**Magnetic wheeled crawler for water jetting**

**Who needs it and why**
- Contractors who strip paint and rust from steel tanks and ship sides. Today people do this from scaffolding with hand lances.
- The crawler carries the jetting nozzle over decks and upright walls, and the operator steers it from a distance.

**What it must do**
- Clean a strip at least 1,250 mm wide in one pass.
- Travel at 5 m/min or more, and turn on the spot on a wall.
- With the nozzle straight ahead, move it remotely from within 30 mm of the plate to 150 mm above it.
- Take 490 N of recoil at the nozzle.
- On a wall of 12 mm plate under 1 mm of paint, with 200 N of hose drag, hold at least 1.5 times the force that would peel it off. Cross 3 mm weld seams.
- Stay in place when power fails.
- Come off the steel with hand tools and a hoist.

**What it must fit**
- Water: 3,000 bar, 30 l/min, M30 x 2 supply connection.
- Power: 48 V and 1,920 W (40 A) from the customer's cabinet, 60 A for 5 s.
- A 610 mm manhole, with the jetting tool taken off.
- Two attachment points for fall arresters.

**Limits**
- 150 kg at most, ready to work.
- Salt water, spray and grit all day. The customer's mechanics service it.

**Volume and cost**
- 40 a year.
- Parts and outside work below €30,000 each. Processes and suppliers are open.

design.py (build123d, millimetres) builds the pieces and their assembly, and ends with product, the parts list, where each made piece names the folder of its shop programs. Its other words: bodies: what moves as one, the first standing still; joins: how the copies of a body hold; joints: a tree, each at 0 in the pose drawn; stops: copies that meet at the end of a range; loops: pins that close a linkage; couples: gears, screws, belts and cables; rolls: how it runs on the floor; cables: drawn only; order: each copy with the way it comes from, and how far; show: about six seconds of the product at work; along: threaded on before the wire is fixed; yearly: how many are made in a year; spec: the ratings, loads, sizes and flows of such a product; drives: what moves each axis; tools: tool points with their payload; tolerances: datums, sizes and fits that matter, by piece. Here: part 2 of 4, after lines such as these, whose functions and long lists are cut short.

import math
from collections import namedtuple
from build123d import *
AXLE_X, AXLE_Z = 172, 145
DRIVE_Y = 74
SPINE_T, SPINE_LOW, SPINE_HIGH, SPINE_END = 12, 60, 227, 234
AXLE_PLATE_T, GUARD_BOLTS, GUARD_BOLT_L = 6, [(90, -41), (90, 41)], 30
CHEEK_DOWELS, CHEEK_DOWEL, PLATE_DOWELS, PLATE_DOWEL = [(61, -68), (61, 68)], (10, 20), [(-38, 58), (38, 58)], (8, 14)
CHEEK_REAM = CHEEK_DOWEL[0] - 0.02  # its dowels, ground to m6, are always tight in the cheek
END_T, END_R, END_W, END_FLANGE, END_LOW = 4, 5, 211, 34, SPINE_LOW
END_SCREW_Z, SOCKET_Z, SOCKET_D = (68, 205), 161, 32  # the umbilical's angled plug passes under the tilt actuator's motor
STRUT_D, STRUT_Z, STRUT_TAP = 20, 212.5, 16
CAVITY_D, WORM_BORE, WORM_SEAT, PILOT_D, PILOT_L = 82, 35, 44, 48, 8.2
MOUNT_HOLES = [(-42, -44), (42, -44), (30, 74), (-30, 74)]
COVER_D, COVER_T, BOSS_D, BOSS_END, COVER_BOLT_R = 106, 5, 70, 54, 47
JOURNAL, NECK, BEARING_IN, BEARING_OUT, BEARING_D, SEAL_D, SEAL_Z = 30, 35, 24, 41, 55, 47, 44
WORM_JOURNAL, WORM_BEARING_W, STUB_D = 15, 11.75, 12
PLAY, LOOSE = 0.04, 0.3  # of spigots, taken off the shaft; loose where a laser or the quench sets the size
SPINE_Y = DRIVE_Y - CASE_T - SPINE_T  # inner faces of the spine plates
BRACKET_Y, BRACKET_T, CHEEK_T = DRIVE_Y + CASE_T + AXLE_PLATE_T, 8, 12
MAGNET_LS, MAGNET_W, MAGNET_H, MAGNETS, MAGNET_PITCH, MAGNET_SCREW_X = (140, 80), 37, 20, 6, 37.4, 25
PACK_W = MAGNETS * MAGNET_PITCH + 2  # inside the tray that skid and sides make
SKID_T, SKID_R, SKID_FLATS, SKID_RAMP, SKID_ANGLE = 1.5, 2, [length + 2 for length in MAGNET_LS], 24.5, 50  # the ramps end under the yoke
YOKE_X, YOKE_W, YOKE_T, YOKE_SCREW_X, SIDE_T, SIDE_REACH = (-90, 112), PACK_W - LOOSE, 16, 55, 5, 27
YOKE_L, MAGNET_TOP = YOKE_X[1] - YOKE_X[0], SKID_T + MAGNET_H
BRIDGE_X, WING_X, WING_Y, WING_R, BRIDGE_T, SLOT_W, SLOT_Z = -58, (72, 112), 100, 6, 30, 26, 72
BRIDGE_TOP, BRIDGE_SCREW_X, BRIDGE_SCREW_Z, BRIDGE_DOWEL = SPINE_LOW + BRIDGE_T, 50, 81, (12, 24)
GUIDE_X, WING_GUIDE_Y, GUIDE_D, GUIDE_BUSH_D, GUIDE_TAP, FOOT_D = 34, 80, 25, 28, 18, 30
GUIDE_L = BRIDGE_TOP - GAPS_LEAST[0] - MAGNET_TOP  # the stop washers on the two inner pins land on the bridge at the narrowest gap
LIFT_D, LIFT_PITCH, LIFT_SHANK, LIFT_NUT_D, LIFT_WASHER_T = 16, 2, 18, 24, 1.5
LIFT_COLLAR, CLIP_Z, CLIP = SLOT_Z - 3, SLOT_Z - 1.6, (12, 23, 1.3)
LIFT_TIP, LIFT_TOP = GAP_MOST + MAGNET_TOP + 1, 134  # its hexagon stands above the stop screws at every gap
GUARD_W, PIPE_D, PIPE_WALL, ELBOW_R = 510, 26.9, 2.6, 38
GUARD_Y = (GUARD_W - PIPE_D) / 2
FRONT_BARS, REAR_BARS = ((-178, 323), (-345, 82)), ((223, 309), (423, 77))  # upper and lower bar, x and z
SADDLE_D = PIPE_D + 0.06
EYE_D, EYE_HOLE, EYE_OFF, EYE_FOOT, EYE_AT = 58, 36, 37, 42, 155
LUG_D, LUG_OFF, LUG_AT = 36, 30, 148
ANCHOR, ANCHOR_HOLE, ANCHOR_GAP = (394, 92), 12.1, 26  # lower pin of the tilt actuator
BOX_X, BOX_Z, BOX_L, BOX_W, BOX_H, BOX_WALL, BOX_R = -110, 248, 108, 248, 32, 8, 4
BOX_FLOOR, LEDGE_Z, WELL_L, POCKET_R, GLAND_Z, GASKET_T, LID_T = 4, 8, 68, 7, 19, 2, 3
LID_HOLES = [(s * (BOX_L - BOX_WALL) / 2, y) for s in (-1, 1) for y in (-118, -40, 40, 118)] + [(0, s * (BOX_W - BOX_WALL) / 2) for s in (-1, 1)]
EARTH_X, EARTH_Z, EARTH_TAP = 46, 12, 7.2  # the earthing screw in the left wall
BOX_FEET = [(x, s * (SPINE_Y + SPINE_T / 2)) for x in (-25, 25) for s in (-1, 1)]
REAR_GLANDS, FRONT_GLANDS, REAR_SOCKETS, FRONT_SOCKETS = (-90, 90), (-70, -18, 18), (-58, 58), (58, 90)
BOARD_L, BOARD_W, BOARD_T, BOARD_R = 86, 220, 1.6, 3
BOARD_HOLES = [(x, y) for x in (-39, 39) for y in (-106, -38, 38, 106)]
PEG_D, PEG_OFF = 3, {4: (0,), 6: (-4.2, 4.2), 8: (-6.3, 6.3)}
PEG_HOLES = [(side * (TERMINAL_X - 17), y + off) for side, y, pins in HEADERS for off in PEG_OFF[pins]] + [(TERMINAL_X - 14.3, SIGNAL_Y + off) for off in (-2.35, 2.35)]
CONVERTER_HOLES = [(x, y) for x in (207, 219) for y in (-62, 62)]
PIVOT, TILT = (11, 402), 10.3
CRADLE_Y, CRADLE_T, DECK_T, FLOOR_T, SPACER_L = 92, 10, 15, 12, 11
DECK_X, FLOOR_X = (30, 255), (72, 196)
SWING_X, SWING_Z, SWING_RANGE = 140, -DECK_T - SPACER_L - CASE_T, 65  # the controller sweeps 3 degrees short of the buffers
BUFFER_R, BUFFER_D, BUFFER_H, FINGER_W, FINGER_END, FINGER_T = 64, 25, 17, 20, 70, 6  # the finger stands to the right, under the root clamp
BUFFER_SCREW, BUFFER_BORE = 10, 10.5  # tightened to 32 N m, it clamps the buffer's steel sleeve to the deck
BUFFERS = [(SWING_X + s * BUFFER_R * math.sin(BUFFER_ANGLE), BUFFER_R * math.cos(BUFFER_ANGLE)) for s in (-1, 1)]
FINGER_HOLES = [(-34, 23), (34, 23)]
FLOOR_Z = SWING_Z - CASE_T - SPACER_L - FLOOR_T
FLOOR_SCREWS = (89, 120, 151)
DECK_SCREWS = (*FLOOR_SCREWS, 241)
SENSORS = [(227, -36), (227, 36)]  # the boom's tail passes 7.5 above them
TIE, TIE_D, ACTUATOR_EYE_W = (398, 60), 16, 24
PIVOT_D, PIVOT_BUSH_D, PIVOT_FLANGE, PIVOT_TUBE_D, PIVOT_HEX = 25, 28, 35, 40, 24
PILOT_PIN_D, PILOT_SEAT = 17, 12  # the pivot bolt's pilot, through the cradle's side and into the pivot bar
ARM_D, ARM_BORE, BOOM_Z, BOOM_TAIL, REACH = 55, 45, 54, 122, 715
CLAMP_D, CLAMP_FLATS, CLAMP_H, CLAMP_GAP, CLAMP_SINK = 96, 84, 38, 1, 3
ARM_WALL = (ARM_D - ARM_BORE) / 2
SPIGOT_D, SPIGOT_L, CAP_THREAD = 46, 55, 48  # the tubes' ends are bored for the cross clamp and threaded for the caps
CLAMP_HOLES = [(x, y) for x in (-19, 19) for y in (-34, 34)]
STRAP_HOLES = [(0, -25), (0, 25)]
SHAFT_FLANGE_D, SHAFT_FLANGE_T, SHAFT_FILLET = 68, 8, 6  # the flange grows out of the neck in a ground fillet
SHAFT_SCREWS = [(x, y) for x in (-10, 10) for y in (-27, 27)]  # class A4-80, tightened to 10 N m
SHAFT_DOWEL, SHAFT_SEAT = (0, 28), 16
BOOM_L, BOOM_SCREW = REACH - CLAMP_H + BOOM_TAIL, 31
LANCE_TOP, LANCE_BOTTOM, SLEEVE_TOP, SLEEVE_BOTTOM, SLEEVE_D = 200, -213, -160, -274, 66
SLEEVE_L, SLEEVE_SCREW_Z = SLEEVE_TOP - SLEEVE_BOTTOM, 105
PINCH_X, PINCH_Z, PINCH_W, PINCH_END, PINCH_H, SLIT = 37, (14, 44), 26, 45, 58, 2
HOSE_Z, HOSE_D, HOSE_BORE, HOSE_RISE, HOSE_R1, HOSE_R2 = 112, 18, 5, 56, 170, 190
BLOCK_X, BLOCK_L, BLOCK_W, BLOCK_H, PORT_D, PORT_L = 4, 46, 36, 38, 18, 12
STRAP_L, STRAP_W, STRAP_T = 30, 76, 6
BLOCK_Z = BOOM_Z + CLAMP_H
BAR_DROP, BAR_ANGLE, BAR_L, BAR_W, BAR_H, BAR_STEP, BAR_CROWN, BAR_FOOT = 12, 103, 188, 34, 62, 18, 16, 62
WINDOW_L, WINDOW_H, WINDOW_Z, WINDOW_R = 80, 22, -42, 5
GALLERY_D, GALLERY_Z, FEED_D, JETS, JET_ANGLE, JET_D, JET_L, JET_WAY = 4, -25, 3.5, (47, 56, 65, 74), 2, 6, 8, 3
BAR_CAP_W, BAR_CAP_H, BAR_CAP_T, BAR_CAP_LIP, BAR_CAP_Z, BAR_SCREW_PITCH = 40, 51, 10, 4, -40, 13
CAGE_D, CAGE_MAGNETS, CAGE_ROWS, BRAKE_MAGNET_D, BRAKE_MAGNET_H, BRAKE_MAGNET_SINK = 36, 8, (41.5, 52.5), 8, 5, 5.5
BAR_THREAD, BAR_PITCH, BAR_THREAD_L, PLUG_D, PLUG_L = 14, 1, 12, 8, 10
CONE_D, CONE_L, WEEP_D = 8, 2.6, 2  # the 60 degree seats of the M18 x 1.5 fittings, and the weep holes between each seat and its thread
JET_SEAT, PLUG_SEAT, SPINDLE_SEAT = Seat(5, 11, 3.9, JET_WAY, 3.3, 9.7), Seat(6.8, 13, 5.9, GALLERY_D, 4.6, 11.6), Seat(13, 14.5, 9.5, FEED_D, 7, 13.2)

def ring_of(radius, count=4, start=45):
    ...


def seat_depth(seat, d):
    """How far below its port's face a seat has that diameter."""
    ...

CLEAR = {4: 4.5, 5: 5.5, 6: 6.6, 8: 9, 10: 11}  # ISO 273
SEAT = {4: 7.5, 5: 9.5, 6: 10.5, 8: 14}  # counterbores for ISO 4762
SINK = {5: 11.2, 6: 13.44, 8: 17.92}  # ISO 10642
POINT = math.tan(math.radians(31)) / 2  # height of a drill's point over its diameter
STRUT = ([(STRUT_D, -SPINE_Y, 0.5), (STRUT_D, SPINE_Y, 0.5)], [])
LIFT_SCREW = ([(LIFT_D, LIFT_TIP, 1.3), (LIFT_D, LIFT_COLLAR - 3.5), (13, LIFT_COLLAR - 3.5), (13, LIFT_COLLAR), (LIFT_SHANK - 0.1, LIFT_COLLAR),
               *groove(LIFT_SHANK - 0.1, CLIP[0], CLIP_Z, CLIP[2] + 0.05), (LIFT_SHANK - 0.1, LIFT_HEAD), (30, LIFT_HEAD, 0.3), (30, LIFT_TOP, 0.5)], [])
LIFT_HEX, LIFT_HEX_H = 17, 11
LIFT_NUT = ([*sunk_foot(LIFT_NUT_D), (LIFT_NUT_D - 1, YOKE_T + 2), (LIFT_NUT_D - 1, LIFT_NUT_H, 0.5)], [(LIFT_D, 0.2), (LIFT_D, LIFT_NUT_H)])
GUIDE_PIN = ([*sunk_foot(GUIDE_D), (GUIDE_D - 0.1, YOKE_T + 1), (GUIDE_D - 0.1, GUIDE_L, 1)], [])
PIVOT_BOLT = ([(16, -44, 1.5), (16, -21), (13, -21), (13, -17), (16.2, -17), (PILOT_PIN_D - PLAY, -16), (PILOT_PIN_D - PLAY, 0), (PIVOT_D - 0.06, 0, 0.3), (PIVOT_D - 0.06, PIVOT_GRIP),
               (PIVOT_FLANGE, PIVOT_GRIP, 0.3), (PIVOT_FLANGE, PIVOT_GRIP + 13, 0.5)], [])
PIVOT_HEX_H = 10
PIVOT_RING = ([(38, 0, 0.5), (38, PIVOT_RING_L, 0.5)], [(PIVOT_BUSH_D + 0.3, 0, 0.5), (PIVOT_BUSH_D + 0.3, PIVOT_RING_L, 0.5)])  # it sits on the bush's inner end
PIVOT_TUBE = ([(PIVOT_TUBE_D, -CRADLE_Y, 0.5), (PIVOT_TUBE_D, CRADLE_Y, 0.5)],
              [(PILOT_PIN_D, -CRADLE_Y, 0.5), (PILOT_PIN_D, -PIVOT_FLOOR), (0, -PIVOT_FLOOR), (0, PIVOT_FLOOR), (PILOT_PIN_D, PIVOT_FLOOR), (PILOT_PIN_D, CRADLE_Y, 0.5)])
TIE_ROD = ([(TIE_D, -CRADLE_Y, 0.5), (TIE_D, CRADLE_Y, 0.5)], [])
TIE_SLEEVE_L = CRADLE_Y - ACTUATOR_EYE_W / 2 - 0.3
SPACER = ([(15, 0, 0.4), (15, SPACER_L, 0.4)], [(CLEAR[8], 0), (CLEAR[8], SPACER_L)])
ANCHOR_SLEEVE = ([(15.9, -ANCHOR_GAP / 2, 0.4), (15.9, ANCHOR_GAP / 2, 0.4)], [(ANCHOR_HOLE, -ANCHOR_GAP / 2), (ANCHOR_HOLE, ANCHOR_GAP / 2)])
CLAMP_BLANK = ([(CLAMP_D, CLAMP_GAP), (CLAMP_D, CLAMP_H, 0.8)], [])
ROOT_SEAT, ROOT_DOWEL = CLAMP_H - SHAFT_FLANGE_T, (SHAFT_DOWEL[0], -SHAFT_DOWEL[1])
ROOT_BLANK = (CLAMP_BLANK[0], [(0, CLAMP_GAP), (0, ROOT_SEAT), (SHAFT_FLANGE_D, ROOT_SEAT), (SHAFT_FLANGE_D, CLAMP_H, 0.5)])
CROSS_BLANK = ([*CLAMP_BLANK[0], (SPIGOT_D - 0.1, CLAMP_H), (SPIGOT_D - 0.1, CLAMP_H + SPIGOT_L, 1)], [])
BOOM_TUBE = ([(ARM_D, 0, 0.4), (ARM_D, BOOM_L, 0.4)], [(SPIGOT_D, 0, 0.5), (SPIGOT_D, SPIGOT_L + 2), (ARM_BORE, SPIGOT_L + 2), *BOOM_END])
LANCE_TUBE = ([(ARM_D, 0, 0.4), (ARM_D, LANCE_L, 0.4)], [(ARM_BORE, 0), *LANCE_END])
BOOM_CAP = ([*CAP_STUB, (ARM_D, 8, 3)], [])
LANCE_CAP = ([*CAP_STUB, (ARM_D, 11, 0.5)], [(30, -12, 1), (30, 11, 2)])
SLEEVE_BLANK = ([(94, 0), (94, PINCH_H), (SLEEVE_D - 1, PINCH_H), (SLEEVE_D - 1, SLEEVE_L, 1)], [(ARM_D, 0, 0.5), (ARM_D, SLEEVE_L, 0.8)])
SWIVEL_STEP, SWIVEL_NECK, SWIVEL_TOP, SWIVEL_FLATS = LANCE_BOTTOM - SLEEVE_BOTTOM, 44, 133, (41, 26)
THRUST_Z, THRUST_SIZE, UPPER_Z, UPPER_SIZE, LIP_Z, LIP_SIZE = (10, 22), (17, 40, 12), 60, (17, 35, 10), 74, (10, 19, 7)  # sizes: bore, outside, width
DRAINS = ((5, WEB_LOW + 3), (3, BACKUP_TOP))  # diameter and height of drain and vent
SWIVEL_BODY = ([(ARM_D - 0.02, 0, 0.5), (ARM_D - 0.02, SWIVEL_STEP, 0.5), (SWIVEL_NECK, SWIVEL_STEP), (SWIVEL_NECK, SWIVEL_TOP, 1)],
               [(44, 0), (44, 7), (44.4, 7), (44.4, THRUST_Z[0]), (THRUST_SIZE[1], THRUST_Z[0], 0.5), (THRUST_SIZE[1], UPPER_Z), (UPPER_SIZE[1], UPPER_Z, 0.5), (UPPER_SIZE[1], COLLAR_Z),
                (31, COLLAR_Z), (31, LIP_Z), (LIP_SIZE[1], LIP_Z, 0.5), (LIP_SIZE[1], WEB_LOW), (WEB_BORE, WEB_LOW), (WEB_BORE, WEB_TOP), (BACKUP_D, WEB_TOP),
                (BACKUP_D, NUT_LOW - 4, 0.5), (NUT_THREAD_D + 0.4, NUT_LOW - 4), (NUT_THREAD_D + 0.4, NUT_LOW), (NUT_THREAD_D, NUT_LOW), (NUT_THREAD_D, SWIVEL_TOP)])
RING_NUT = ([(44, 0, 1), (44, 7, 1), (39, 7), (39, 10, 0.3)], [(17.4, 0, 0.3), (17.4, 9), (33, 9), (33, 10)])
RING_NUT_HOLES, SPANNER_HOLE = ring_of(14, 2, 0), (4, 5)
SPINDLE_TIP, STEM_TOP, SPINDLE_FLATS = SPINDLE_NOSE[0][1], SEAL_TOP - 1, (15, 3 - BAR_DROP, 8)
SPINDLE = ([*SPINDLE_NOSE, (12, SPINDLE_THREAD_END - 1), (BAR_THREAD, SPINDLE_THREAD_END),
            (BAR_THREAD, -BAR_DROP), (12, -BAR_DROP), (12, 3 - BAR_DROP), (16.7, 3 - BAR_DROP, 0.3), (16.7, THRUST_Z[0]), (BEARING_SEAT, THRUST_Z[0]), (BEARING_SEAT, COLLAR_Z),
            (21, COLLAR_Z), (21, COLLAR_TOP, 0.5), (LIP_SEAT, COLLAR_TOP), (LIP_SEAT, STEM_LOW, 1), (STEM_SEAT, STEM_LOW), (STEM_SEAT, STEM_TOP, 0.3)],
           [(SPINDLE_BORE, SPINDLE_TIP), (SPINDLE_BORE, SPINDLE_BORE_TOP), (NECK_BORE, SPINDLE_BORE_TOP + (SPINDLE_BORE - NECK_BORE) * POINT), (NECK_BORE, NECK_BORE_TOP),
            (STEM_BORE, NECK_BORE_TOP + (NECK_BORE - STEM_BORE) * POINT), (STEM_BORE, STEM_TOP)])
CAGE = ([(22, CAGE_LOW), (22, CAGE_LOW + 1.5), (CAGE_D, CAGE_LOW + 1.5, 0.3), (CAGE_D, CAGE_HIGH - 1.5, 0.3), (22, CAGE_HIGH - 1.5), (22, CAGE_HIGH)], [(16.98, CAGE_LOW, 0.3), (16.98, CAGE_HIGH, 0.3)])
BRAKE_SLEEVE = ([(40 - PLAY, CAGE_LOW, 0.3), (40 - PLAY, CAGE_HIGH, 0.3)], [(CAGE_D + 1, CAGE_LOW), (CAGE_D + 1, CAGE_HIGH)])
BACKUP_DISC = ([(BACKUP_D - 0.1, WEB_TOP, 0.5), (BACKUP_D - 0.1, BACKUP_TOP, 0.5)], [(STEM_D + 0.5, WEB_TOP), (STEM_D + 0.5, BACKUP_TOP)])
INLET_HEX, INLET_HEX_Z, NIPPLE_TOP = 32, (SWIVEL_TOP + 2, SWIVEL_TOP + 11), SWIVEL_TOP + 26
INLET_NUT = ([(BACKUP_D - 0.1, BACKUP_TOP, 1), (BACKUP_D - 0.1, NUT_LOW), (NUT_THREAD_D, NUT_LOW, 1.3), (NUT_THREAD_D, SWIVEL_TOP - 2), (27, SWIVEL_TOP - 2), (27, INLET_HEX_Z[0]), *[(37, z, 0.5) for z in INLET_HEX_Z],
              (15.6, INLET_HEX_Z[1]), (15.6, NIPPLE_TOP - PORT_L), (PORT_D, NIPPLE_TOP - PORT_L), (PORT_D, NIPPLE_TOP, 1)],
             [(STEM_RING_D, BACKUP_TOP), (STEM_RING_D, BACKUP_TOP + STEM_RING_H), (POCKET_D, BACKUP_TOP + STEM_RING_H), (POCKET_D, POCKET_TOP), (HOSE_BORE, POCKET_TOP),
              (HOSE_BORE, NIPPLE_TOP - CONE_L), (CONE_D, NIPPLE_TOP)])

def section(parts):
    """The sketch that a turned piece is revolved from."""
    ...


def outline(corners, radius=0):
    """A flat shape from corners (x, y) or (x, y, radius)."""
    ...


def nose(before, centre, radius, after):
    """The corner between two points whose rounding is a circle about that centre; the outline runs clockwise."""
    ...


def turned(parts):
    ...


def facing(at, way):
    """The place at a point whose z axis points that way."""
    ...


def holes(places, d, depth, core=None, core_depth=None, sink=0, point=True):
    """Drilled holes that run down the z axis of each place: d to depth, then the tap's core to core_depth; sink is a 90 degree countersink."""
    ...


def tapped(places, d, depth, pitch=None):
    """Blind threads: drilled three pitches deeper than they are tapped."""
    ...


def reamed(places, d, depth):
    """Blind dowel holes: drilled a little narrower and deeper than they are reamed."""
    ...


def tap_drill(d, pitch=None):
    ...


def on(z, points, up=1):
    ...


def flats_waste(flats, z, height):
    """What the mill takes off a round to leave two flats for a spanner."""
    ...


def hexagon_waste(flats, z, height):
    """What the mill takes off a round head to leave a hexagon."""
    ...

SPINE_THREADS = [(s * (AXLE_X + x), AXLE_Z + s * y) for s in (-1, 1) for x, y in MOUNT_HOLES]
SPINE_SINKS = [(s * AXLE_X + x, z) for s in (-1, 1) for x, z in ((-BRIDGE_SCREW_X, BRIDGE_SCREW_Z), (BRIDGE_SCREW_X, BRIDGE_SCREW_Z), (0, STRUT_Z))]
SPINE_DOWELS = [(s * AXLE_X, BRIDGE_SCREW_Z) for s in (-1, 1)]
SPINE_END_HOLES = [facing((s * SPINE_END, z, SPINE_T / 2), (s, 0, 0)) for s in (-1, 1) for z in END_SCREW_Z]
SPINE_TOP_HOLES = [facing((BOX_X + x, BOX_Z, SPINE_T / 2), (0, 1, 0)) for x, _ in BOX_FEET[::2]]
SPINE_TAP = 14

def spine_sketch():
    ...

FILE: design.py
def spine(sink_side):
    with BuildPart() as plate:
        extrude(spine_sketch(), SPINE_T)
        add(holes(on(SPINE_T, SPINE_THREADS), 8, SPINE_T) + holes(on(SPINE_T, SPINE_DOWELS), BRIDGE_DOWEL[0], SPINE_T), mode=Mode.SUBTRACT)
        add(holes(on(SPINE_T * (sink_side > 0), SPINE_SINKS, sink_side), CLEAR[8], SPINE_T, sink=SINK[8]), mode=Mode.SUBTRACT)
        add(tapped(SPINE_END_HOLES, 6, SPINE_TAP) + tapped(SPINE_TOP_HOLES, 5, SPINE_TAP), mode=Mode.SUBTRACT)
    return plate.part


def make_left_spine():
    return spine(1)


def make_right_spine():
    return spine(-1)


def make_cross_strut():
    with BuildPart() as strut:
        revolve(section(STRUT), Axis.Z)
        add(tapped(on(SPINE_Y, [(0, 0)]) + on(-SPINE_Y, [(0, 0)], -1), 8, STRUT_TAP), mode=Mode.SUBTRACT)
    return strut.part


def axle_plate_sketch():
    half = [(-57, 83, 10), (64, 83, 6), (122, 30, 14), (68, 20, 12)]
    with BuildSketch() as plate:
        add(outline([*half, *[(x, -y, r) for x, y, r in half[::-1]]]))
        Circle(COVER_D / 2 + 0.2, mode=Mode.SUBTRACT)
    return plate.sketch


def make_axle_plate():
    with BuildPart() as plate:
        extrude(axle_plate_sketch(), AXLE_PLATE_T)
        add(holes(on(AXLE_PLATE_T, MOUNT_HOLES), CLEAR[8], AXLE_PLATE_T) + holes(on(AXLE_PLATE_T, GUARD_BOLTS), CLEAR[10], AXLE_PLATE_T), mode=Mode.SUBTRACT)
        add(holes(on(AXLE_PLATE_T, PLATE_DOWELS), PLATE_DOWEL[0], AXLE_PLATE_T) + holes(on(AXLE_PLATE_T, CHEEK_DOWELS), CHEEK_DOWEL[0], AXLE_PLATE_T), mode=Mode.SUBTRACT)
    return plate.part


END_TOP = SPINE_HIGH + 1  # underside of the folded flange


def end_plate_cuts():
    """Windows and holes of the upright face, in y and z."""
    with BuildSketch() as cuts:
        with Locations((-DRIVE_Y, 140), (DRIVE_Y, 140)):
            RectangleRounded(46, 130, 5)
        with Locations((0, SOCKET_Z)):
            Circle(SOCKET_D / 2 + 0.2)
        with Locations((0, LIFT_TOP - 12)):
            RectangleRounded(2 * SPINE_Y, 32, 4)  # a ring spanner on the magnet's lift screw swings 38 degrees in here
        with Locations((0, END_LOW)):
            RectangleRounded(2 * SPINE_Y + 2 * LOOSE, 2 * BRIDGE_T + 2, 2)  # straddles the magnet bridge
        with Locations(*[(s * (SPINE_Y + SPINE_T / 2), z) for s in (-1, 1) for z in END_SCREW_Z]):
            Circle(3.3)
    return cuts.sketch


def make_end_plate():
    inner, outer = SPINE_END, SPINE_END + END_T
    with BuildPart() as plate:
        extrude(Plane.XZ * outline([(inner, END_LOW), (outer, END_LOW), (outer, END_TOP + END_T, END_R + END_T), (inner - END_FLANGE, END_TOP + END_T),
                                    (inner - END_FLANGE, END_TOP), (inner, END_TOP, END_R)]), END_W / 2, both=True)
        extrude(Plane.YZ.offset(inner) * end_plate_cuts(), END_T, mode=Mode.SUBTRACT)
        add(holes(on(END_TOP + END_T, CONVERTER_HOLES), 4, END_T), mode=Mode.SUBTRACT)
    return plate.part


# ================================================================ magnet carriage
BRIDGE_HOLES, BRIDGE_DOWELS = [[facing((x, s * SPINE_Y, BRIDGE_SCREW_Z), (0, s, 0)) for s in (-1, 1) for x in xs] for xs in ((-BRIDGE_SCREW_X, BRIDGE_SCREW_X), (0,))]
WING_HOLES, WING_HOLE = [facing((WING_X[1], s * (SPINE_Y + SPINE_T / 2), END_SCREW_Z[0]), (1, 0, 0)) for s in (-1, 1)], (11, AXLE_X + WING_X[1] - SPINE_END - END_T)  # for the end plate's lower screws
GUIDES = [(-GUIDE_X, 0), (GUIDE_X, 0), *[(sum(WING_X) / 2, s * WING_GUIDE_Y) for s in (-1, 1)]]
YOKE_HOLES = [facing((x, s * YOKE_W / 2, YOKE_T / 2), (0, s, 0)) for s in (-1, 1) for x in (-YOKE_SCREW_X, YOKE_SCREW_X)]
MAGNET_Y = [(k - (MAGNETS - 1) / 2) * MAGNET_PITCH for k in range(MAGNETS)]
MAGNET_HOLES = [(x, y) for y in MAGNET_Y for x in (-MAGNET_SCREW_X, MAGNET_SCREW_X)]
BRIDGE_TAP, BRIDGE_REAM, YOKE_TAP = 16, BRIDGE_DOWEL[1] - SPINE_T + 0.5, 13


def bridge_sketch():
    half = [(BRIDGE_X, SPINE_Y, 2), (WING_X[0], SPINE_Y, WING_R), (WING_X[0], WING_Y, 12), (WING_X[1], WING_Y, 12)]
    return outline([*half, *[(x, -y, r) for x, y, r in half[::-1]]])


def make_bridge():
    with BuildPart() as bridge:
        extrude(Plane.XY.offset(SPINE_LOW) * bridge_sketch(), BRIDGE_T)
        with Locations((0, 0, SLOT_Z)):
            Box(SLOT_W, 2 * SPINE_Y, BRIDGE_T, align=(Align.CENTER, Align.CENTER, Align.MAX), mode=Mode.SUBTRACT)  # room for lift nut and clip
        add(holes(on(BRIDGE_TOP, GUIDES), GUIDE_BUSH_D, BRIDGE_T, sink=GUIDE_BUSH_D + 1), mode=Mode.SUBTRACT)
        add(holes(on(BRIDGE_TOP, [(0, 0)]), LIFT_SHANK, BRIDGE_T, sink=LIFT_SHANK + 1), mode=Mode.SUBTRACT)
        add(tapped(BRIDGE_HOLES, 8, BRIDGE_TAP) + reamed(BRIDGE_DOWELS, BRIDGE_DOWEL[0], BRIDGE_REAM) + holes(WING_HOLES, *WING_HOLE), mode=Mode.SUBTRACT)
    return bridge.part


def yoke_sketch():
    with BuildSketch() as plate:
        with Locations((sum(YOKE_X) / 2, 0)):
            RectangleRounded(YOKE_L, YOKE_W, 2)
    return plate.sketch


def make_yoke():
    with BuildPart() as yoke:
        extrude(yoke_sketch(), YOKE_T)
        add(holes(on(0, [(0, 0)], -1), LIFT_NUT_D, YOKE_T, sink=FOOT_D) + holes(on(0, GUIDES, -1), GUIDE_D, YOKE_T, sink=FOOT_D), mode=Mode.SUBTRACT)
        add(holes(on(YOKE_T, MAGNET_HOLES), 6, YOKE_T) + tapped(YOKE_HOLES, 6, YOKE_TAP), mode=Mode.SUBTRACT)
    return yoke.part


def magnet_side_sketch(flat):
    half = [(flat / 2 + 3, 0, 4), (flat / 2 + SIDE_REACH, MAGNET_TOP + 4, 4), (flat / 2 + SIDE_REACH, MAGNET_TOP + YOKE_T, 3)]
    return outline([*half, *[(-x, z, r) for x, z, r in half[::-1]]])


MAGNET_SIDE_HOLES = [(x, MAGNET_TOP + YOKE_T / 2) for x in (-YOKE_SCREW_X, YOKE_SCREW_X)]


def tray_side(flat):
    with BuildPart() as plate:
        extrude(magnet_side_sketch(flat), SIDE_T)
        add(holes(on(SIDE_T, MAGNET_SIDE_HOLES), CLEAR[6], SIDE_T), mode=Mode.SUBTRACT)
    return plate.part


def make_magnet_side():
    return tray_side(SKID_FLATS[0])


def make_rear_magnet_side():
    return tray_side(SKID_FLATS[1])


def skid_face(flat, radius):
    """Knee and end of one ramp, on the face that is bent to that radius."""
    angle = math.radians(SKID_ANGLE)
    knee = (flat / 2 + radius * math.tan(angle / 2), SKID_R + SKID_T - radius)
    run = SKID_RAMP + radius * math.tan(angle / 2)
    return [(*knee, radius), (knee[0] + run * math.cos(angle), knee[1] + run * math.sin(angle), 0)]


def tray_floor(flat):
    half = skid_face(flat, SKID_R + SKID_T) + skid_face(flat, SKID_R)[::-1]
    with BuildPart() as skid:
        extrude(Plane.XZ * outline([*half, *[(-x, z, r) for x, z, r in half[::-1]]]), PACK_W / 2, both=True)
    return skid.part


def make_skid():
    return tray_floor(SKID_FLATS[0])


def make_rear_skid():
    return tray_floor(SKID_FLATS[1])


def make_potting(flat, magnet_l):
    """Epoxy, fed in over one ramp until it fills the tray up to the yoke; the joints between the magnets are drawn dry"""
    knee, lip = skid_face(flat, SKID_R)
    half = [knee, lip, (lip[0], MAGNET_TOP, 0)]
    with BuildPart() as resin:
        extrude(Plane.XZ * outline([*half, *[(-x, z, r) for x, z, r in half[::-1]]]), PACK_W / 2, both=True)
        Box(magnet_l, MAGNET_Y[-1] - MAGNET_Y[0] + MAGNET_W, 4 * MAGNET_TOP, mode=Mode.SUBTRACT)
    return resin.part


def with_hexagon(parts, flats, height):
    with BuildPart() as piece:
        revolve(section(parts), Axis.Z)
        add(hexagon_waste(flats, parts[0][-1][1] - height, height), mode=Mode.SUBTRACT)
    return piece.part


def make_lift_screw():
    return with_hexagon(LIFT_SCREW, LIFT_HEX, LIFT_HEX_H)


def make_guide_pin():
    with BuildPart() as pin:
        revolve(section(GUIDE_PIN), Axis.Z)
        add(tapped(on(GUIDE_L, [(0, 0)]), 12, GUIDE_TAP), mode=Mode.SUBTRACT)
    return pin.part


def make_lift_nut():
    return turned(LIFT_NUT)


# ================================================================ guards
CROSS_L = 2 * (GUARD_Y - ELBOW_R)
FRONT_SIDE_L, REAR_SIDE_L = math.dist(*FRONT_BARS) - 2 * ELBOW_R, math.dist(*REAR_BARS) - 2 * ELBOW_R
STUB_Y = BRACKET_Y + CHEEK_T
STUB_L = GUARD_Y - ELBOW_R - STUB_Y
FRONT_BOLTS, REAR_BOLTS = [[(s * (AXLE_X + x), AXLE_Z + z) for x, z in GUARD_BOLTS] for s in (-1, 1)]
REAR_DOWELS = [(AXLE_X + x, AXLE_Z + z) for x, z in CHEEK_DOWELS]
FRONT_EYE = (-217, 299)


def pipe(length, d=PIPE_D, wall=PIPE_WALL):
    with BuildPart() as piece:
        with BuildSketch():
            Circle(d / 2)
            Circle(d / 2 - wall, mode=Mode.SUBTRACT)
        extrude(amount=length)
    return piece.part


def make_cross_bar():
    return pipe(CROSS_L)


def make_front_side_bar():
    return pipe(FRONT_SIDE_L)


def make_rear_side_bar():
    return pipe(REAR_SIDE_L)


def make_stub_bar():
    return pipe(STUB_L)


def front_bracket_sketch():
    corners = [(-179, 341), (-291, 286, 58), (-291, 127, 6), (-349, 100), (-345, 82), (-337, 64), (-246, 92, 12), (-246, 264, 22), (-171, 305), (-178, 323)]
    windows = [[(-221, 314), (-198, 325), (-195, 312), (-188, 302), (-208, 291)], [(-249, 299), (-226, 311), (-217, 289), (-238, 277)], [(-272, 284), (-257, 295), (-245, 274), (-250, 269)],
               [(-284, 261), (-277, 278), (-253, 263), (-254, 258)], [(-284, 222), (-284, 253), (-254, 251), (-254, 222)], [(-284, 193), (-284, 215), (-254, 215), (-254, 204), (-268, 203)],
               [(-284, 159), (-284, 180), (-268, 169), (-254, 168), (-254, 159)], [(-284, 127), (-284, 152), (-254, 152), (-254, 122), (-272, 121)],
               [(-329, 102), (-313, 110), (-303, 82), (-320, 77)], [(-307, 112), (-286, 121), (-275, 91), (-297, 84)]]
    with BuildSketch() as plate:
        add(outline(corners))
        add([outline(w, 2) for w in windows], mode=Mode.SUBTRACT)
        with Locations(FRONT_EYE):
            Circle(9.5)
            Circle(5, mode=Mode.SUBTRACT)
        with Locations(*FRONT_BARS):
            Circle(SADDLE_D / 2, mode=Mode.SUBTRACT)
    return plate.sketch


def make_front_bracket():
    with BuildPart() as bracket:
        extrude(front_bracket_sketch(), BRACKET_T)
        add(holes(on(BRACKET_T, FRONT_BOLTS), CLEAR[10], BRACKET_T), mode=Mode.SUBTRACT)
    return bracket.part


def cheek_sketch():
    corners = [(124, 343, 70), (240, 344, 60), (294, 292, 50), (294, 135, 20), (428, 95), (423, 77), (420, 59), (222, 63, 8), (222, 286, 34), (57, 290, 34)]
    windows = [[(14, 379), (36, 391), (59, 375), (39, 327)], [(73, 370), (117, 340), (48, 305)], [(124, 334), (158, 333), (175, 303), (74, 303)], [(169, 333), (214, 333), (202, 318), (202, 302), (186, 303)]]
    lower = [[(252, 262), (274, 262), (274, 205), (252, 205)], [(252, 168), (274, 168), (274, 124), (252, 124)],
             [(280, 91), (298, 123), (330, 114), (324, 75)], [(339, 112), (368, 103), (364, 72), (333, 74)], [(377, 100), (403, 92), (401, 70), (373, 71)]]
    with BuildSketch() as plate:
        add(outline([nose(corners[-1], PIVOT, 23, corners[0]), *corners]))
        add([outline(w, 3) for w in windows + lower], mode=Mode.SUBTRACT)
        with Locations(REAR_BARS[1]):
            Circle(SADDLE_D / 2, mode=Mode.SUBTRACT)
    return plate.sketch

def make_cheek():
    with BuildPart() as cheek:
        extrude(cheek_sketch(), CHEEK_T)
        add(holes(on(CHEEK_T, REAR_BOLTS), CLEAR[10], CHEEK_T) + holes(on(CHEEK_T, [PIVOT]), PIVOT_BUSH_D, CHEEK_T), mode=Mode.SUBTRACT)
        add(holes(on(CHEEK_T, REAR_DOWELS), CHEEK_REAM, CHEEK_T), mode=Mode.SUBTRACT)
    return cheek.part


def eye_sketch():
    """Anchor for a fall arrester: x along the pipe, y from its axis."""
    with BuildSketch() as eye:
        add(outline([(-EYE_FOOT, PIPE_D / 2), (EYE_FOOT, PIPE_D / 2), (EYE_FOOT, PIPE_D / 2 + 4), (27, 24, 12), (25, EYE_OFF), (-25, EYE_OFF), (-27, 24, 12), (-EYE_FOOT, PIPE_D / 2 + 4)]))
        with Locations((0, EYE_OFF)):
            Circle(EYE_D / 2)
            Circle(EYE_HOLE / 2, mode=Mode.SUBTRACT)
        Rectangle(2 * EYE_FOOT, PIPE_D, mode=Mode.SUBTRACT)
    return eye.sketch


def make_guard_eye():
    with BuildPart() as eye:
        extrude(eye_sketch(), BRACKET_T)
    return eye.part


def lug_sketch():
    with BuildSketch() as lug:
        add(outline([(-LUG_D / 2, PIPE_D / 2), (LUG_D / 2, PIPE_D / 2), (LUG_D / 2, LUG_OFF), (-LUG_D / 2, LUG_OFF)]))
        with Locations((0, LUG_OFF)):
            Circle(LUG_D / 2)
        Rectangle(2 * LUG_D, PIPE_D, mode=Mode.SUBTRACT)
        with Locations((5, LUG_OFF)):
            Circle(4, mode=Mode.SUBTRACT)
    return lug.sketch


def make_guard_lug():
    with BuildPart() as lug:
        extrude(lug_sketch(), BRACKET_T)
    return lug.part


def anchor_sketch():
    with BuildSketch() as lug:
        add(outline([(431, 96), (392, 110, 14), (376, 104, 10), (378, 76, 12), (414, 58), REAR_BARS[1]]))
        with Locations(REAR_BARS[1]):
            Circle(SADDLE_D / 2, mode=Mode.SUBTRACT)
    return lug.sketch


def make_anchor_lug():
    with BuildPart() as lug:
        extrude(anchor_sketch(), BRACKET_T)
        add(holes(on(BRACKET_T, [ANCHOR]), ANCHOR_HOLE, BRACKET_T), mode=Mode.SUBTRACT)
    return lug.part


# ================================================================ electrical box
def wall_places(side, ys):
    return [facing((side * BOX_L / 2, y, GLAND_Z), (side, 0, 0)) for y in ys]


GLAND_PORTS, MAIN_PORT = wall_places(1, REAR_GLANDS) + wall_places(-1, FRONT_GLANDS), wall_places(1, [0])
DRIVE_PORTS, SENSOR_PORTS = wall_places(1, REAR_SOCKETS), wall_places(-1, FRONT_SOCKETS)
SMALL_PORTS = GLAND_PORTS + DRIVE_PORTS + SENSOR_PORTS
EARTH_HOLE = facing((EARTH_X, -BOX_W / 2, EARTH_Z), (0, -1, 0))
LID_TAP, BOARD_TAP = 11, 5.2


def make_box():
    with BuildPart() as box:
        with BuildSketch():
            RectangleRounded(BOX_L, BOX_W, BOX_R)
        extrude(amount=BOX_H)
        for z, length in ((LEDGE_Z, BOX_L - 2 * BOX_WALL), (BOX_FLOOR, WELL_L)):
            with BuildSketch(Plane.XY.offset(z)):
                RectangleRounded(length, BOX_W - 2 * BOX_WALL, POCKET_R)
            extrude(amount=BOX_H, mode=Mode.SUBTRACT)
        add(holes(SMALL_PORTS, 12, BOX_WALL + 1) + holes(MAIN_PORT, 20, BOX_WALL + 1), mode=Mode.SUBTRACT)  # M12 and M20 x 1.5 glands
        add(tapped(on(BOX_H, LID_HOLES), 4, LID_TAP) + holes(on(LEDGE_Z, BOARD_HOLES), 3, BOARD_TAP, tap_drill(3), BOARD_TAP + 1), mode=Mode.SUBTRACT)
        add(holes(on(BOX_FLOOR, BOX_FEET), CLEAR[5], BOX_FLOOR, sink=SINK[5]) + holes([EARTH_HOLE], 4, EARTH_TAP, tap_drill(4), EARTH_TAP + 1.1), mode=Mode.SUBTRACT)
    return box.part


def lid_sketch(open_middle=False):
    with BuildSketch() as lid:
        RectangleRounded(BOX_L, BOX_W, BOX_R)
        with Locations(*LID_HOLES):
            Circle(2.2, mode=Mode.SUBTRACT)
        if open_middle:
            RectangleRounded(BOX_L - 2 * BOX_WALL, BOX_W - 2 * BOX_WALL, POCKET_R, mode=Mode.SUBTRACT)
    return lid.sketch


def make_lid():
    with BuildPart() as lid:
        extrude(lid_sketch(), LID_T)
    return lid.part


def make_gasket():
    with BuildPart() as gasket:
        extrude(lid_sketch(True), GASKET_T)
    return gasket.part


def make_board():
    with BuildPart() as board:
        with BuildSketch():
            RectangleRounded(BOARD_L, BOARD_W, BOARD_R)
            with Locations(*BOARD_HOLES):
                Circle(1.6, mode=Mode.SUBTRACT)
            with Locations(*PEG_HOLES):
                Circle(PEG_D / 2, mode=Mode.SUBTRACT)
        extrude(amount=BOARD_T)
    return board.part


# ================================================================ cradle
SIDE_SCREWS = [(x, -DECK_T / 2) for x in DECK_SCREWS] + [(x, FLOOR_Z + FLOOR_T / 2) for x in FLOOR_SCREWS]
SWING_BOLTS = [(SWING_X + x, y) for x, y in MOUNT_HOLES]
EDGE_TAP = 12


def edge_places(xs, thickness):
    return [facing((x, s * CRADLE_Y, thickness / 2), (0, s, 0)) for s in (-1, 1) for x in xs]


def cradle_side_sketch():
    top, bottom = [(72, 2, 60), (232, 2, 12)], [(312, -64, 30), (168, -118, 30), (52, -118, 34)]
    corners = [nose(bottom[-1], (0, 0), 23, top[0]), *top, nose(top[-1], TIE, 12, bottom[0]), *bottom]
    windows = [[(36, -28), (152, -28), (152, -94), (76, -94)], [(164, -19), (240, -19), (283, 4), (283, -59), (164, -100)], [(299, 14), (372, 46), (299, -52)]]
    with BuildSketch() as plate:
        add(outline(corners))
        add([outline(w, 6) for w in windows], mode=Mode.SUBTRACT)
    return plate.sketch


def make_cradle_side():
    with BuildPart() as plate:
        extrude(cradle_side_sketch(), CRADLE_T)
        add(holes(on(CRADLE_T, SIDE_SCREWS), CLEAR[6], CRADLE_T) + holes(on(CRADLE_T, [TIE]), CLEAR[8], CRADLE_T), mode=Mode.SUBTRACT)
        add(holes(on(CRADLE_T, [(0, 0)]), PILOT_PIN_D, CRADLE_T), mode=Mode.SUBTRACT)
    return plate.part


def shelf_sketch(ends):
    with BuildSketch() as plate:
        with Locations((sum(ends) / 2, 0)):
            RectangleRounded(ends[1] - ends[0], 2 * CRADLE_Y, 3)
        with Locations((SWING_X, 0)):
            Circle(BOSS_D / 2 + 0.1, mode=Mode.SUBTRACT)
    return plate.sketch


def make_deck():
    with BuildPart() as deck:
        extrude(shelf_sketch(DECK_X), DECK_T)
        add(holes(on(DECK_T, SWING_BOLTS), 8, DECK_T) + holes(on(DECK_T, BUFFERS), BUFFER_SCREW, DECK_T), mode=Mode.SUBTRACT)
        add(holes(on(DECK_T, SENSORS), 18, DECK_T), mode=Mode.SUBTRACT)  # M18 x 1 sensors
        add(tapped(edge_places(DECK_SCREWS, DECK_T), 6, EDGE_TAP), mode=Mode.SUBTRACT)
    return deck.part


def make_floor():
    with BuildPart() as floor:
        extrude(shelf_sketch(FLOOR_X), FLOOR_T)
        add(holes(on(FLOOR_T, SWING_BOLTS), CLEAR[8], FLOOR_T) + tapped(edge_places(FLOOR_SCREWS, FLOOR_T), 6, EDGE_TAP), mode=Mode.SUBTRACT)
    return floor.part


PIVOT_TAP, TIE_TAP = 38, 18
BOTH_ENDS = on(CRADLE_Y, [(0, 0)]) + on(-CRADLE_Y, [(0, 0)], -1)


def make_pivot_tube():
    with BuildPart() as tube:
        revolve(section(PIVOT_TUBE), Axis.Z)
        add(tapped(BOTH_ENDS, 16, PIVOT_TAP), mode=Mode.SUBTRACT)
    return tube.part


def make_tie_rod():
    with BuildPart() as rod:
        revolve(section(TIE_ROD), Axis.Z)
        add(tapped(BOTH_ENDS, 8, TIE_TAP), mode=Mode.SUBTRACT)
    return rod.part


TIE_SLEEVE_D, TIE_SLEEVE_WALL = 20, 1.5


def make_tie_sleeve():
    return pipe(TIE_SLEEVE_L, TIE_SLEEVE_D, TIE_SLEEVE_WALL)


def make_pivot_bolt():
    return with_hexagon(PIVOT_BOLT, PIVOT_HEX, PIVOT_HEX_H)


def make_pivot_ring():
    return turned(PIVOT_RING)


def make_anchor_sleeve():
    return turned(ANCHOR_SLEEVE)


def make_spacer():
    return turned(SPACER)


# ================================================================ arm; a clamp half has the tube's axis along x at z = 0
CLAMP_TAP, STRAP_TAP, CROSS_TAP, FINGER_TAP = 21, 13, 13.5, 12
ROOT_FINGER = on(CLAMP_H, [(x, -y) for x, y in FINGER_HOLES])


def clamp_half(blank):
    with BuildPart() as half:
        revolve(section(blank), Axis.Z)
        Box(2 * CLAMP_D, CLAMP_FLATS, 4 * CLAMP_D, mode=Mode.INTERSECT)
        Cylinder(ARM_D / 2, 2 * CLAMP_D, rotation=(0, 90, 0), mode=Mode.SUBTRACT)
    return half.part


def make_clamp_cap():
    with BuildPart() as cap:
        add(clamp_half(CLAMP_BLANK))
        add(holes(on(CLAMP_H, CLAMP_HOLES), SEAT[8], CLAMP_SINK, CLEAR[8], CLAMP_H) + tapped(on(CLAMP_H, STRAP_HOLES), 6, STRAP_TAP), mode=Mode.SUBTRACT)
    return cap.part


def make_root_base():
    with BuildPart() as base:
        add(clamp_half(ROOT_BLANK))
        add(tapped(on(CLAMP_GAP, CLAMP_HOLES, -1), 8, CLAMP_TAP), mode=Mode.SUBTRACT)
        add(holes(on(0, SHAFT_SCREWS, -1), SEAT[6], CLAMP_H - SHAFT_SEAT, CLEAR[6], ROOT_SEAT, point=False), mode=Mode.SUBTRACT)
        add(holes(on(ROOT_SEAT, [ROOT_DOWEL]), 6, 7.5, 5.8, 8.5) + tapped(ROOT_FINGER, 6, FINGER_TAP), mode=Mode.SUBTRACT)
    return base.part


def finger_sketch():
    """An arc that passes round the swing shaft's flange, and the tongue that meets the buffers."""
    with BuildSketch() as finger:
        Circle(CLAMP_D / 2)
        Rectangle(FINGER_W, FINGER_END, align=(Align.CENTER, Align.MIN))
        Circle(SHAFT_FLANGE_D / 2 + 0.5, mode=Mode.SUBTRACT)
        with Locations((0, FINGER_HOLES[0][1] - 9)):
            Rectangle(2 * CLAMP_D, CLAMP_D, align=(Align.CENTER, Align.MAX), mode=Mode.SUBTRACT)
        fillet(finger.vertices(), 3)
    return finger.sketch


def make_stop_finger():
    with BuildPart() as finger:
        extrude(finger_sketch(), FINGER_T)
        add(holes(on(FINGER_T, FINGER_HOLES), CLEAR[6], FINGER_T), mode=Mode.SUBTRACT)
    return finger.part


CROSS_SCREWS = [facing((0, s * SPIGOT_D / 2, CLAMP_H + BOOM_SCREW), (0, s, 0)) for s in (-1, 1)]


def make_cross_base():
    with BuildPart() as base:
        add(clamp_half(CROSS_BLANK))
        add(tapped(on(CLAMP_GAP, CLAMP_HOLES, -1), 8, CLAMP_TAP) + tapped(CROSS_SCREWS, 6, CROSS_TAP), mode=Mode.SUBTRACT)
    return base.part


BOOM_HOLES = [facing((0, s * ARM_D / 2, BOOM_SCREW), (0, s, 0)) for s in (-1, 1)]
LANCE_HOLE = facing((-ARM_D / 2, 0, SLEEVE_SCREW_Z - SWIVEL_STEP), (-1, 0, 0))
LANCE_DRAINS = [([facing((ARM_D / 2, 0, z - SWIVEL_STEP), (1, 0, 0))], d + 1, ARM_WALL + 2) for d, z in DRAINS]  # between the swivel's holes and the sleeve's slit


def make_boom():
    with BuildPart() as boom:
        revolve(section(BOOM_TUBE), Axis.Z)
        add(holes(BOOM_HOLES, CLEAR[6], 2 * ARM_WALL), mode=Mode.SUBTRACT)
    return boom.part


def make_lance():
    with BuildPart() as lance:
        revolve(section(LANCE_TUBE), Axis.Z)
        add(holes([LANCE_HOLE], 5, 8), mode=Mode.SUBTRACT)
        for drain in LANCE_DRAINS:
            add(holes(*drain), mode=Mode.SUBTRACT)
    return lance.part


def make_boom_cap():
    return turned(BOOM_CAP)


def make_lance_cap():
    return turned(LANCE_CAP)


def sleeve_sketch():
    with BuildSketch() as sketch:
        Circle(SLEEVE_D / 2)
        Rectangle(PINCH_END, PINCH_W, align=(Align.MIN, Align.CENTER))
        fillet(sketch.vertices().filter_by(lambda v: 0 < v.X < SLEEVE_D / 2 - 0.5), 9)
        fillet(sketch.vertices().group_by(Axis.X)[-1], 2)
    return sketch.sketch


PINCH_SINK, SLEEVE_HOLE = 3, facing((-SLEEVE_D / 2, 0, SLEEVE_SCREW_Z), (-1, 0, 0))


def make_sleeve():
    with BuildPart() as sleeve:
        revolve(section(SLEEVE_BLANK), Axis.Z)
        extrude(sleeve_sketch(), SLEEVE_L, mode=Mode.INTERSECT)
        Box(PINCH_END, SLIT, SLEEVE_L, align=(Align.MIN, Align.CENTER, Align.MIN), mode=Mode.SUBTRACT)
        add(holes([facing((PINCH_X, -SLEEVE_D / 2, z), (0, -1, 0)) for z in PINCH_Z], SEAT[6], (SLEEVE_D - PINCH_W) / 2 + PINCH_SINK, CLEAR[6], SLEEVE_D / 2, point=False), mode=Mode.SUBTRACT)
        add(holes([facing((PINCH_X, 0, z), (0, -1, 0)) for z in PINCH_Z], 6, SLEEVE_D / 2), mode=Mode.SUBTRACT)
        add(holes([SLEEVE_HOLE], CLEAR[5], 8), mode=Mode.SUBTRACT)
    return sleeve.part


BLOCK_PORTS = [facing((s * BLOCK_L / 2, 0, HOSE_Z - BLOCK_Z), (s, 0, 0)) for s in (-1, 1)]
PORT_CORE = PORT_L + 3
PORT_SEAT = PORT_CORE + (tap_drill(PORT_D, 1.5) - CONE_D) * POINT
BLOCK_WEEPS, BLOCK_WEEP_L = [facing((s * (BLOCK_L / 2 - PORT_L - 1.5), BLOCK_W / 2, HOSE_Z - BLOCK_Z), (0, 1, 0)) for s in (-1, 1)], 11


def make_inlet_block():
    with BuildPart() as block:
        Box(BLOCK_L, BLOCK_W, BLOCK_H, align=(Align.CENTER, Align.CENTER, Align.MIN))
        add(holes(BLOCK_PORTS, PORT_D, PORT_L, tap_drill(PORT_D, 1.5), PORT_CORE) + holes(BLOCK_PORTS[:1], HOSE_BORE, BLOCK_L), mode=Mode.SUBTRACT)  # M18 x 1.5
        with Locations(*[port * Pos(0, 0, -PORT_SEAT - CONE_L / 2) for port in BLOCK_PORTS]):
            Cone(HOSE_BORE / 2, CONE_D / 2, CONE_L, mode=Mode.SUBTRACT)
        add(holes(BLOCK_WEEPS, WEEP_D, BLOCK_WEEP_L), mode=Mode.SUBTRACT)
    return block.part


def strap_sketch():
    with BuildSketch() as strap:
        RectangleRounded(STRAP_L, STRAP_W, 4)
        with Locations(*STRAP_HOLES):
            Circle(3.3, mode=Mode.SUBTRACT)
    return strap.sketch


def make_strap():
    with BuildPart() as strap:
        extrude(strap_sketch(), STRAP_T)
    return strap.part


# ---- swivel and nozzle bar
BODY_DRAINS = [([facing((SWIVEL_NECK / 2, 0, z), (1, 0, 0))], d, SWIVEL_NECK / 2 - 3) for d, z in DRAINS]


def make_swivel_body():
    flats, height = SWIVEL_FLATS
    with BuildPart() as body:
        revolve(section(SWIVEL_BODY), Axis.Z)
        add(flats_waste(flats, SWIVEL_TOP - height, height), mode=Mode.SUBTRACT)
        for drain in BODY_DRAINS:
            add(holes(*drain), mode=Mode.SUBTRACT)
    return body.part


def make_ring_nut():
    with BuildPart() as nut:
        revolve(section(RING_NUT), Axis.Z)
        add(holes(on(0, RING_NUT_HOLES, -1), *SPANNER_HOLE), mode=Mode.SUBTRACT)  # for a pin spanner
    return nut.part


def make_spindle():
    with BuildPart() as spindle:
        revolve(section(SPINDLE), Axis.Z)
        add(flats_waste(*SPINDLE_FLATS), mode=Mode.SUBTRACT)
    return spindle.part


CAGE_POCKETS = [facing((x, y, z), (x, y, 0)) for x, y in ring_of(CAGE_D / 2, CAGE_MAGNETS, 0) for z in CAGE_ROWS]  # north and south face out in turn


def make_brake_cage():
    with BuildPart() as cage:
        revolve(section(CAGE), Axis.Z)
        add(holes(CAGE_POCKETS, BRAKE_MAGNET_D + 0.1, BRAKE_MAGNET_SINK), mode=Mode.SUBTRACT)
    return cage.part


def make_brake_sleeve():
    return turned(BRAKE_SLEEVE)


def make_backup_disc():
    return turned(BACKUP_DISC)


def make_inlet_nut():
    with BuildPart() as nut:
        revolve(section(INLET_NUT), Axis.Z)
        add(hexagon_waste(INLET_HEX, INLET_HEX_Z[0], INLET_HEX_Z[1] - INLET_HEX_Z[0]), mode=Mode.SUBTRACT)
    return nut.part


BAR_HALF = [(BAR_CROWN, 0, 10), (BAR_FOOT, -BAR_STEP, 16), (BAR_L / 2, -BAR_STEP, 0), (BAR_L / 2, -BAR_H, 0)]
BAR_OUTLINE = [*BAR_HALF, *[(-x, z, r) for x, z, r in BAR_HALF[::-1]]]
JET_SLANT = (BAR_H + GALLERY_Z) / math.cos(math.radians(JET_ANGLE))
JET_PLACES = [Pos(s * x, 0, GALLERY_Z) * Rot(180 - s * JET_ANGLE, 0, 0) * Pos(0, 0, JET_SLANT) for s in (-1, 1) for x in JETS]  # they turn the bar the way that tightens it
GALLERY_ENDS = [facing((s * BAR_L / 2, 0, GALLERY_Z), (s, 0, 0)) for s in (-1, 1)]
BAR_SCREWS = [facing((s * BAR_L / 2, 0, BAR_CAP_Z + k * BAR_SCREW_PITCH / 2), (s, 0, 0)) for s in (-1, 1) for k in (-1, 1)]
BAR_TAP, WEEP_L, SPINDLE_PORT = 10.5, BAR_W / 2 - 0.5, Location()
BAR_PORTS = [(SPINDLE_SEAT, [SPINDLE_PORT]), (PLUG_SEAT, GALLERY_ENDS), (JET_SEAT, JET_PLACES)]
BAR_WEEPS = [facing((at.X, -BAR_W / 2, at.Z), (0, -1, 0)) for seat, ports in BAR_PORTS for at in [(port * Pos(0, 0, -seat.weep)).position for port in ports]]
# Each start of the jets adds 1000 MPa of tension where the bores cross. So the crossings are rounded by flow grinding, and one load of 6000 bar (autofrettage)
# yields them and leaves them some 700 MPa in compression: at work they see 300 of tension. The plain bores would burst at 13000 bar
CROSSING_R, AUTOFRETTAGE_BAR, TEST_BAR = 0.2, 6000, 3750


def seat_cones(seat, ports):
    """The 60 degree seats in the floors of tapped ports."""
    with BuildPart() as cone:
        revolve(section(([(d, -seat_depth(seat, d)) for d in (seat.bore - 0.2, seat.mouth + 0.2)], [])), Axis.Z)
    return [cone.part.moved(port) for port in ports]


def make_nozzle_bar():
    with BuildPart() as bores:
        with Locations(Pos(0, 0, GALLERY_Z) * Rot(0, 90, 90)):
            Cylinder(GALLERY_D / 2, BAR_L)
        add(holes([SPINDLE_PORT], FEED_D, -GALLERY_Z, point=False) + holes(JET_PLACES, JET_WAY, JET_SLANT, point=False))
        fillet(bores.edges().filter_by(GeomType.BSPLINE), CROSSING_R)
    with BuildPart() as bar:
        extrude(Plane.XZ * outline(BAR_OUTLINE), BAR_W / 2, both=True)
        with BuildSketch(Plane.XZ):
            with Locations((0, WINDOW_Z)):
                RectangleRounded(WINDOW_L, WINDOW_H, WINDOW_R)
        extrude(amount=BAR_W, both=True, mode=Mode.SUBTRACT)
        add(holes([SPINDLE_PORT], BAR_THREAD, BAR_THREAD_L, SPINDLE_SEAT.core, SPINDLE_SEAT.depth) + holes(GALLERY_ENDS, PLUG_D, PLUG_L, PLUG_SEAT.core, PLUG_SEAT.depth), mode=Mode.SUBTRACT)
        add(holes([p * Pos(0, 0, 1) for p in JET_PLACES], JET_D, JET_L + 1, JET_SEAT.core, JET_SEAT.depth + 1), mode=Mode.SUBTRACT)
        add(bores.part, mode=Mode.SUBTRACT)
        for seat, ports in BAR_PORTS:
            add(seat_cones(seat, ports), mode=Mode.SUBTRACT)
        add(holes(BAR_WEEPS, WEEP_D, WEEP_L) + tapped(BAR_SCREWS, 5, BAR_TAP), mode=Mode.SUBTRACT)
    return bar.part


BAR_CAP_HOLES, BAR_CAP_SINK, BAR_CAP_R, BAR_CAP_SLOT = [(0, k * BAR_SCREW_PITCH / 2) for k in (-1, 1)], 3, 1.5, BAR_W + 0.2


def make_bar_cap():
    with BuildPart() as cap:
        with BuildSketch(Plane.XY.offset(-BAR_CAP_LIP)):
            RectangleRounded(BAR_CAP_W, BAR_CAP_H, BAR_CAP_R)
        extrude(amount=BAR_CAP_T + BAR_CAP_LIP)
        Box(BAR_CAP_SLOT, 2 * BAR_CAP_H, BAR_CAP_LIP, align=(Align.CENTER, Align.CENTER, Align.MAX), mode=Mode.SUBTRACT)
        add(holes(on(BAR_CAP_T, BAR_CAP_HOLES), SEAT[5], BAR_CAP_SINK, CLEAR[5], BAR_CAP_T), mode=Mode.SUBTRACT)
    return cap.part


# ================================================================ bought parts
HEAD = {3: (5.5, 2.5), 4: (7, 3), 5: (8.5, 4), 6: (10, 5), 8: (13, 6), 10: (16, 8), 12: (18, 10)}  # ISO 4762: head and key


def make_screw(standard, d, length):
    head, key = HEAD[d]
    tip = [(d, -length, min(0.12 * d, 0.6))]
    shape = {"ISO4762": [(d, 0), (head, 0), (head, d, 0.1 * d)],
             "ISO7380": [(d, 0), (1.75 * d + (0.7 if d < 6 else 0), 0), (1.75 * d, 0.15 * d), (1.4 * d, 0.38 * d), (0.8 * d, 0.55 * d)],
             "ISO10642": [(d, -0.62 * d), (2.24 * d, 0)]}[standard]
    with BuildPart() as screw:
        revolve(section((tip + shape, [])), Axis.Z)
        with BuildSketch(Plane.XY.offset(shape[-1][1])):
            RegularPolygon((key if standard == "ISO4762" else 0.55 * d) / 2, 6, major_radius=False)
        extrude(amount=-0.45 * d, mode=Mode.SUBTRACT)
    return screw.part


def make_set_screw(d, length):
    with BuildPart() as screw:
        revolve(section(([(d, -length, 0.12 * d), (d, 0)], [])), Axis.Z)
        with BuildSketch():
            RegularPolygon(d / 4, 6, major_radius=False)
        extrude(amount=-0.4 * length, mode=Mode.SUBTRACT)
    return screw.part


def hexagon(flats, z, height):
    with BuildPart() as piece:
        edge = min(0.07 * flats, 0.3 * height)
        revolve(section(([(1.16 * flats, z, edge), (1.16 * flats, z + height, edge)], [])), Axis.Z)
        with BuildSketch(Plane.XY.offset(z)):
            RegularPolygon(flats / 2, 6, major_radius=False)
        extrude(amount=height, mode=Mode.INTERSECT)
    return piece.part


def fitting(outside, inside, *hexagons):
    """A round bought part with hexagons (across flats, z, height)."""
    with BuildPart() as piece:
        revolve(section((outside, [])), Axis.Z)
        for size in hexagons:
            add(hexagon(*size))
        if inside:
            revolve(section((inside, [])), Axis.Z, mode=Mode.SUBTRACT)
    return piece.part


def make_guard_bolt():
    return fitting([(10, -GUARD_BOLT_L, 0.6), (10, 1)], [], (16, 0, 6.4))


def make_nut(d, flats, height, collar=0):
    return fitting([(0.94 * flats, 0), (0.94 * flats, height + collar, 0.3 * collar)], [(d, 0), (d, height + collar)], (flats, 0, height))


def make_ring(bore, outside, width):
    return turned(([(outside, 0), (outside, width)], [(bore, 0), (bore, width)]))


def make_clip():
    with BuildPart() as clip:
        add(make_ring(*CLIP))
        Box(CLIP[1], 0.84 * CLIP[0], 4, align=(Align.MIN, Align.CENTER, Align.CENTER), mode=Mode.SUBTRACT)
    return clip.part


def make_o_ring(bore, cord):
    with BuildPart() as ring:
        Torus((bore + cord) / 2, cord / 2)
    return ring.part


def make_pin(d, length):
    return turned(([(d, 0, 0.06 * d), (d, length, 0.06 * d)], []))


def make_draw_pin(d, length):
    """An m6 dowel with an M6 thread in its outer end, to pull it by."""
    with BuildPart() as pin:
        add(make_pin(d + 0.01, length))
        add(holes(on(length, [(0, 0)]), 6, 10, tap_drill(6), 12), mode=Mode.SUBTRACT)
    return pin.part


def make_key(key):
    with BuildPart() as piece:
        with BuildSketch(Plane.YZ):
            SlotOverall(key[2], key[0], rotation=90)
        extrude(amount=key[1])
    return piece.part


def make_bush(bore, outside, flange, flange_t, length):
    return turned(([(outside + 0.06, flange_t - length, 0.3), (outside + 0.06, 0), (flange, 0), (flange, flange_t)], [(bore, flange_t - length), (bore, flange_t, 0.5)]))

def make_guide_bush():
    return turned(([(GUIDE_BUSH_D + 0.06, z, 0.6) for z in (0, BRIDGE_T)], [(GUIDE_D, z, 0.3) for z in (0, BRIDGE_T)]))


# taper roller bearings: bore, outside, width, inner ring's width, outer ring's width, raceway at the back and at the front
OUTPUT_BEARING, WORM_BEARING = (JOURNAL, BEARING_D, 17, 17, 13, 44, 51.5), (WORM_JOURNAL, WORM_BORE, WORM_BEARING_W, 11, 10, 26.5, 31.5)


def make_cup(size):
    _, outside, _, _, width, small, large = size
    return turned(([(outside, 0, 0.6), (outside, width)], [(small + 0.06, 0), (large + 0.06, width)]))


def make_cone(size):
    bore, _, total, width, cup, small, large = size
    rollers = [(small + (large - small) * z / cup, z) for z in (1.5, total - 2.5)]
    return turned(([(bore + 5, total - width), (bore + 5, 1.5), *rollers, (1.4 * bore, total - 2.5), (1.4 * bore, total)], [(bore, total - width), (bore, total, 0.6)]))


def make_shaft_seal():
    return turned(([(SEAL_D, 0, 0.5), (SEAL_D, 7, 0.5)], [(43.5, 0), (43.5, 5), (39.5, 5), (39.5, 0.5), (38, 0.5), (NECK, 2), (38, 5), (NECK, 6.4), (NECK, 6.7), (38, 7)]))


def make_lip_seal():
    bore, outside, width = LIP_SIZE
    return turned(([(outside, 0), (outside, width, 0.5)], [(bore + 1, 0), (bore + 1, width - 4), (bore, width - 2), (bore + 3, width - 1), (bore + 3, 2), (outside - 3, 2), (outside - 3, width)]))


def make_lock_nut():
    with BuildPart() as nut:
        revolve(section(([(38, -7), (45, -5), (45, -2), (38, 0)], [(JOURNAL, -7), (JOURNAL, 0)])), Axis.Z)
        with PolarLocations(22.5, 4):
            Box(4, 5, 20, mode=Mode.SUBTRACT)
    return nut.part


GLAND_THREAD = 8


def make_gland(d, flats, height, cable):
    outside = [(d, -GLAND_THREAD, 0.6), (d, 0), (flats - 1, 0), (flats - 1, 0.8 * height), (0.8 * flats, 0.95 * height), (cable + 2, height)]
    return fitting(outside, [(cable, -GLAND_THREAD), (cable, height)], (flats, 0, 0.24 * height), (flats, 0.32 * height, 0.34 * height))
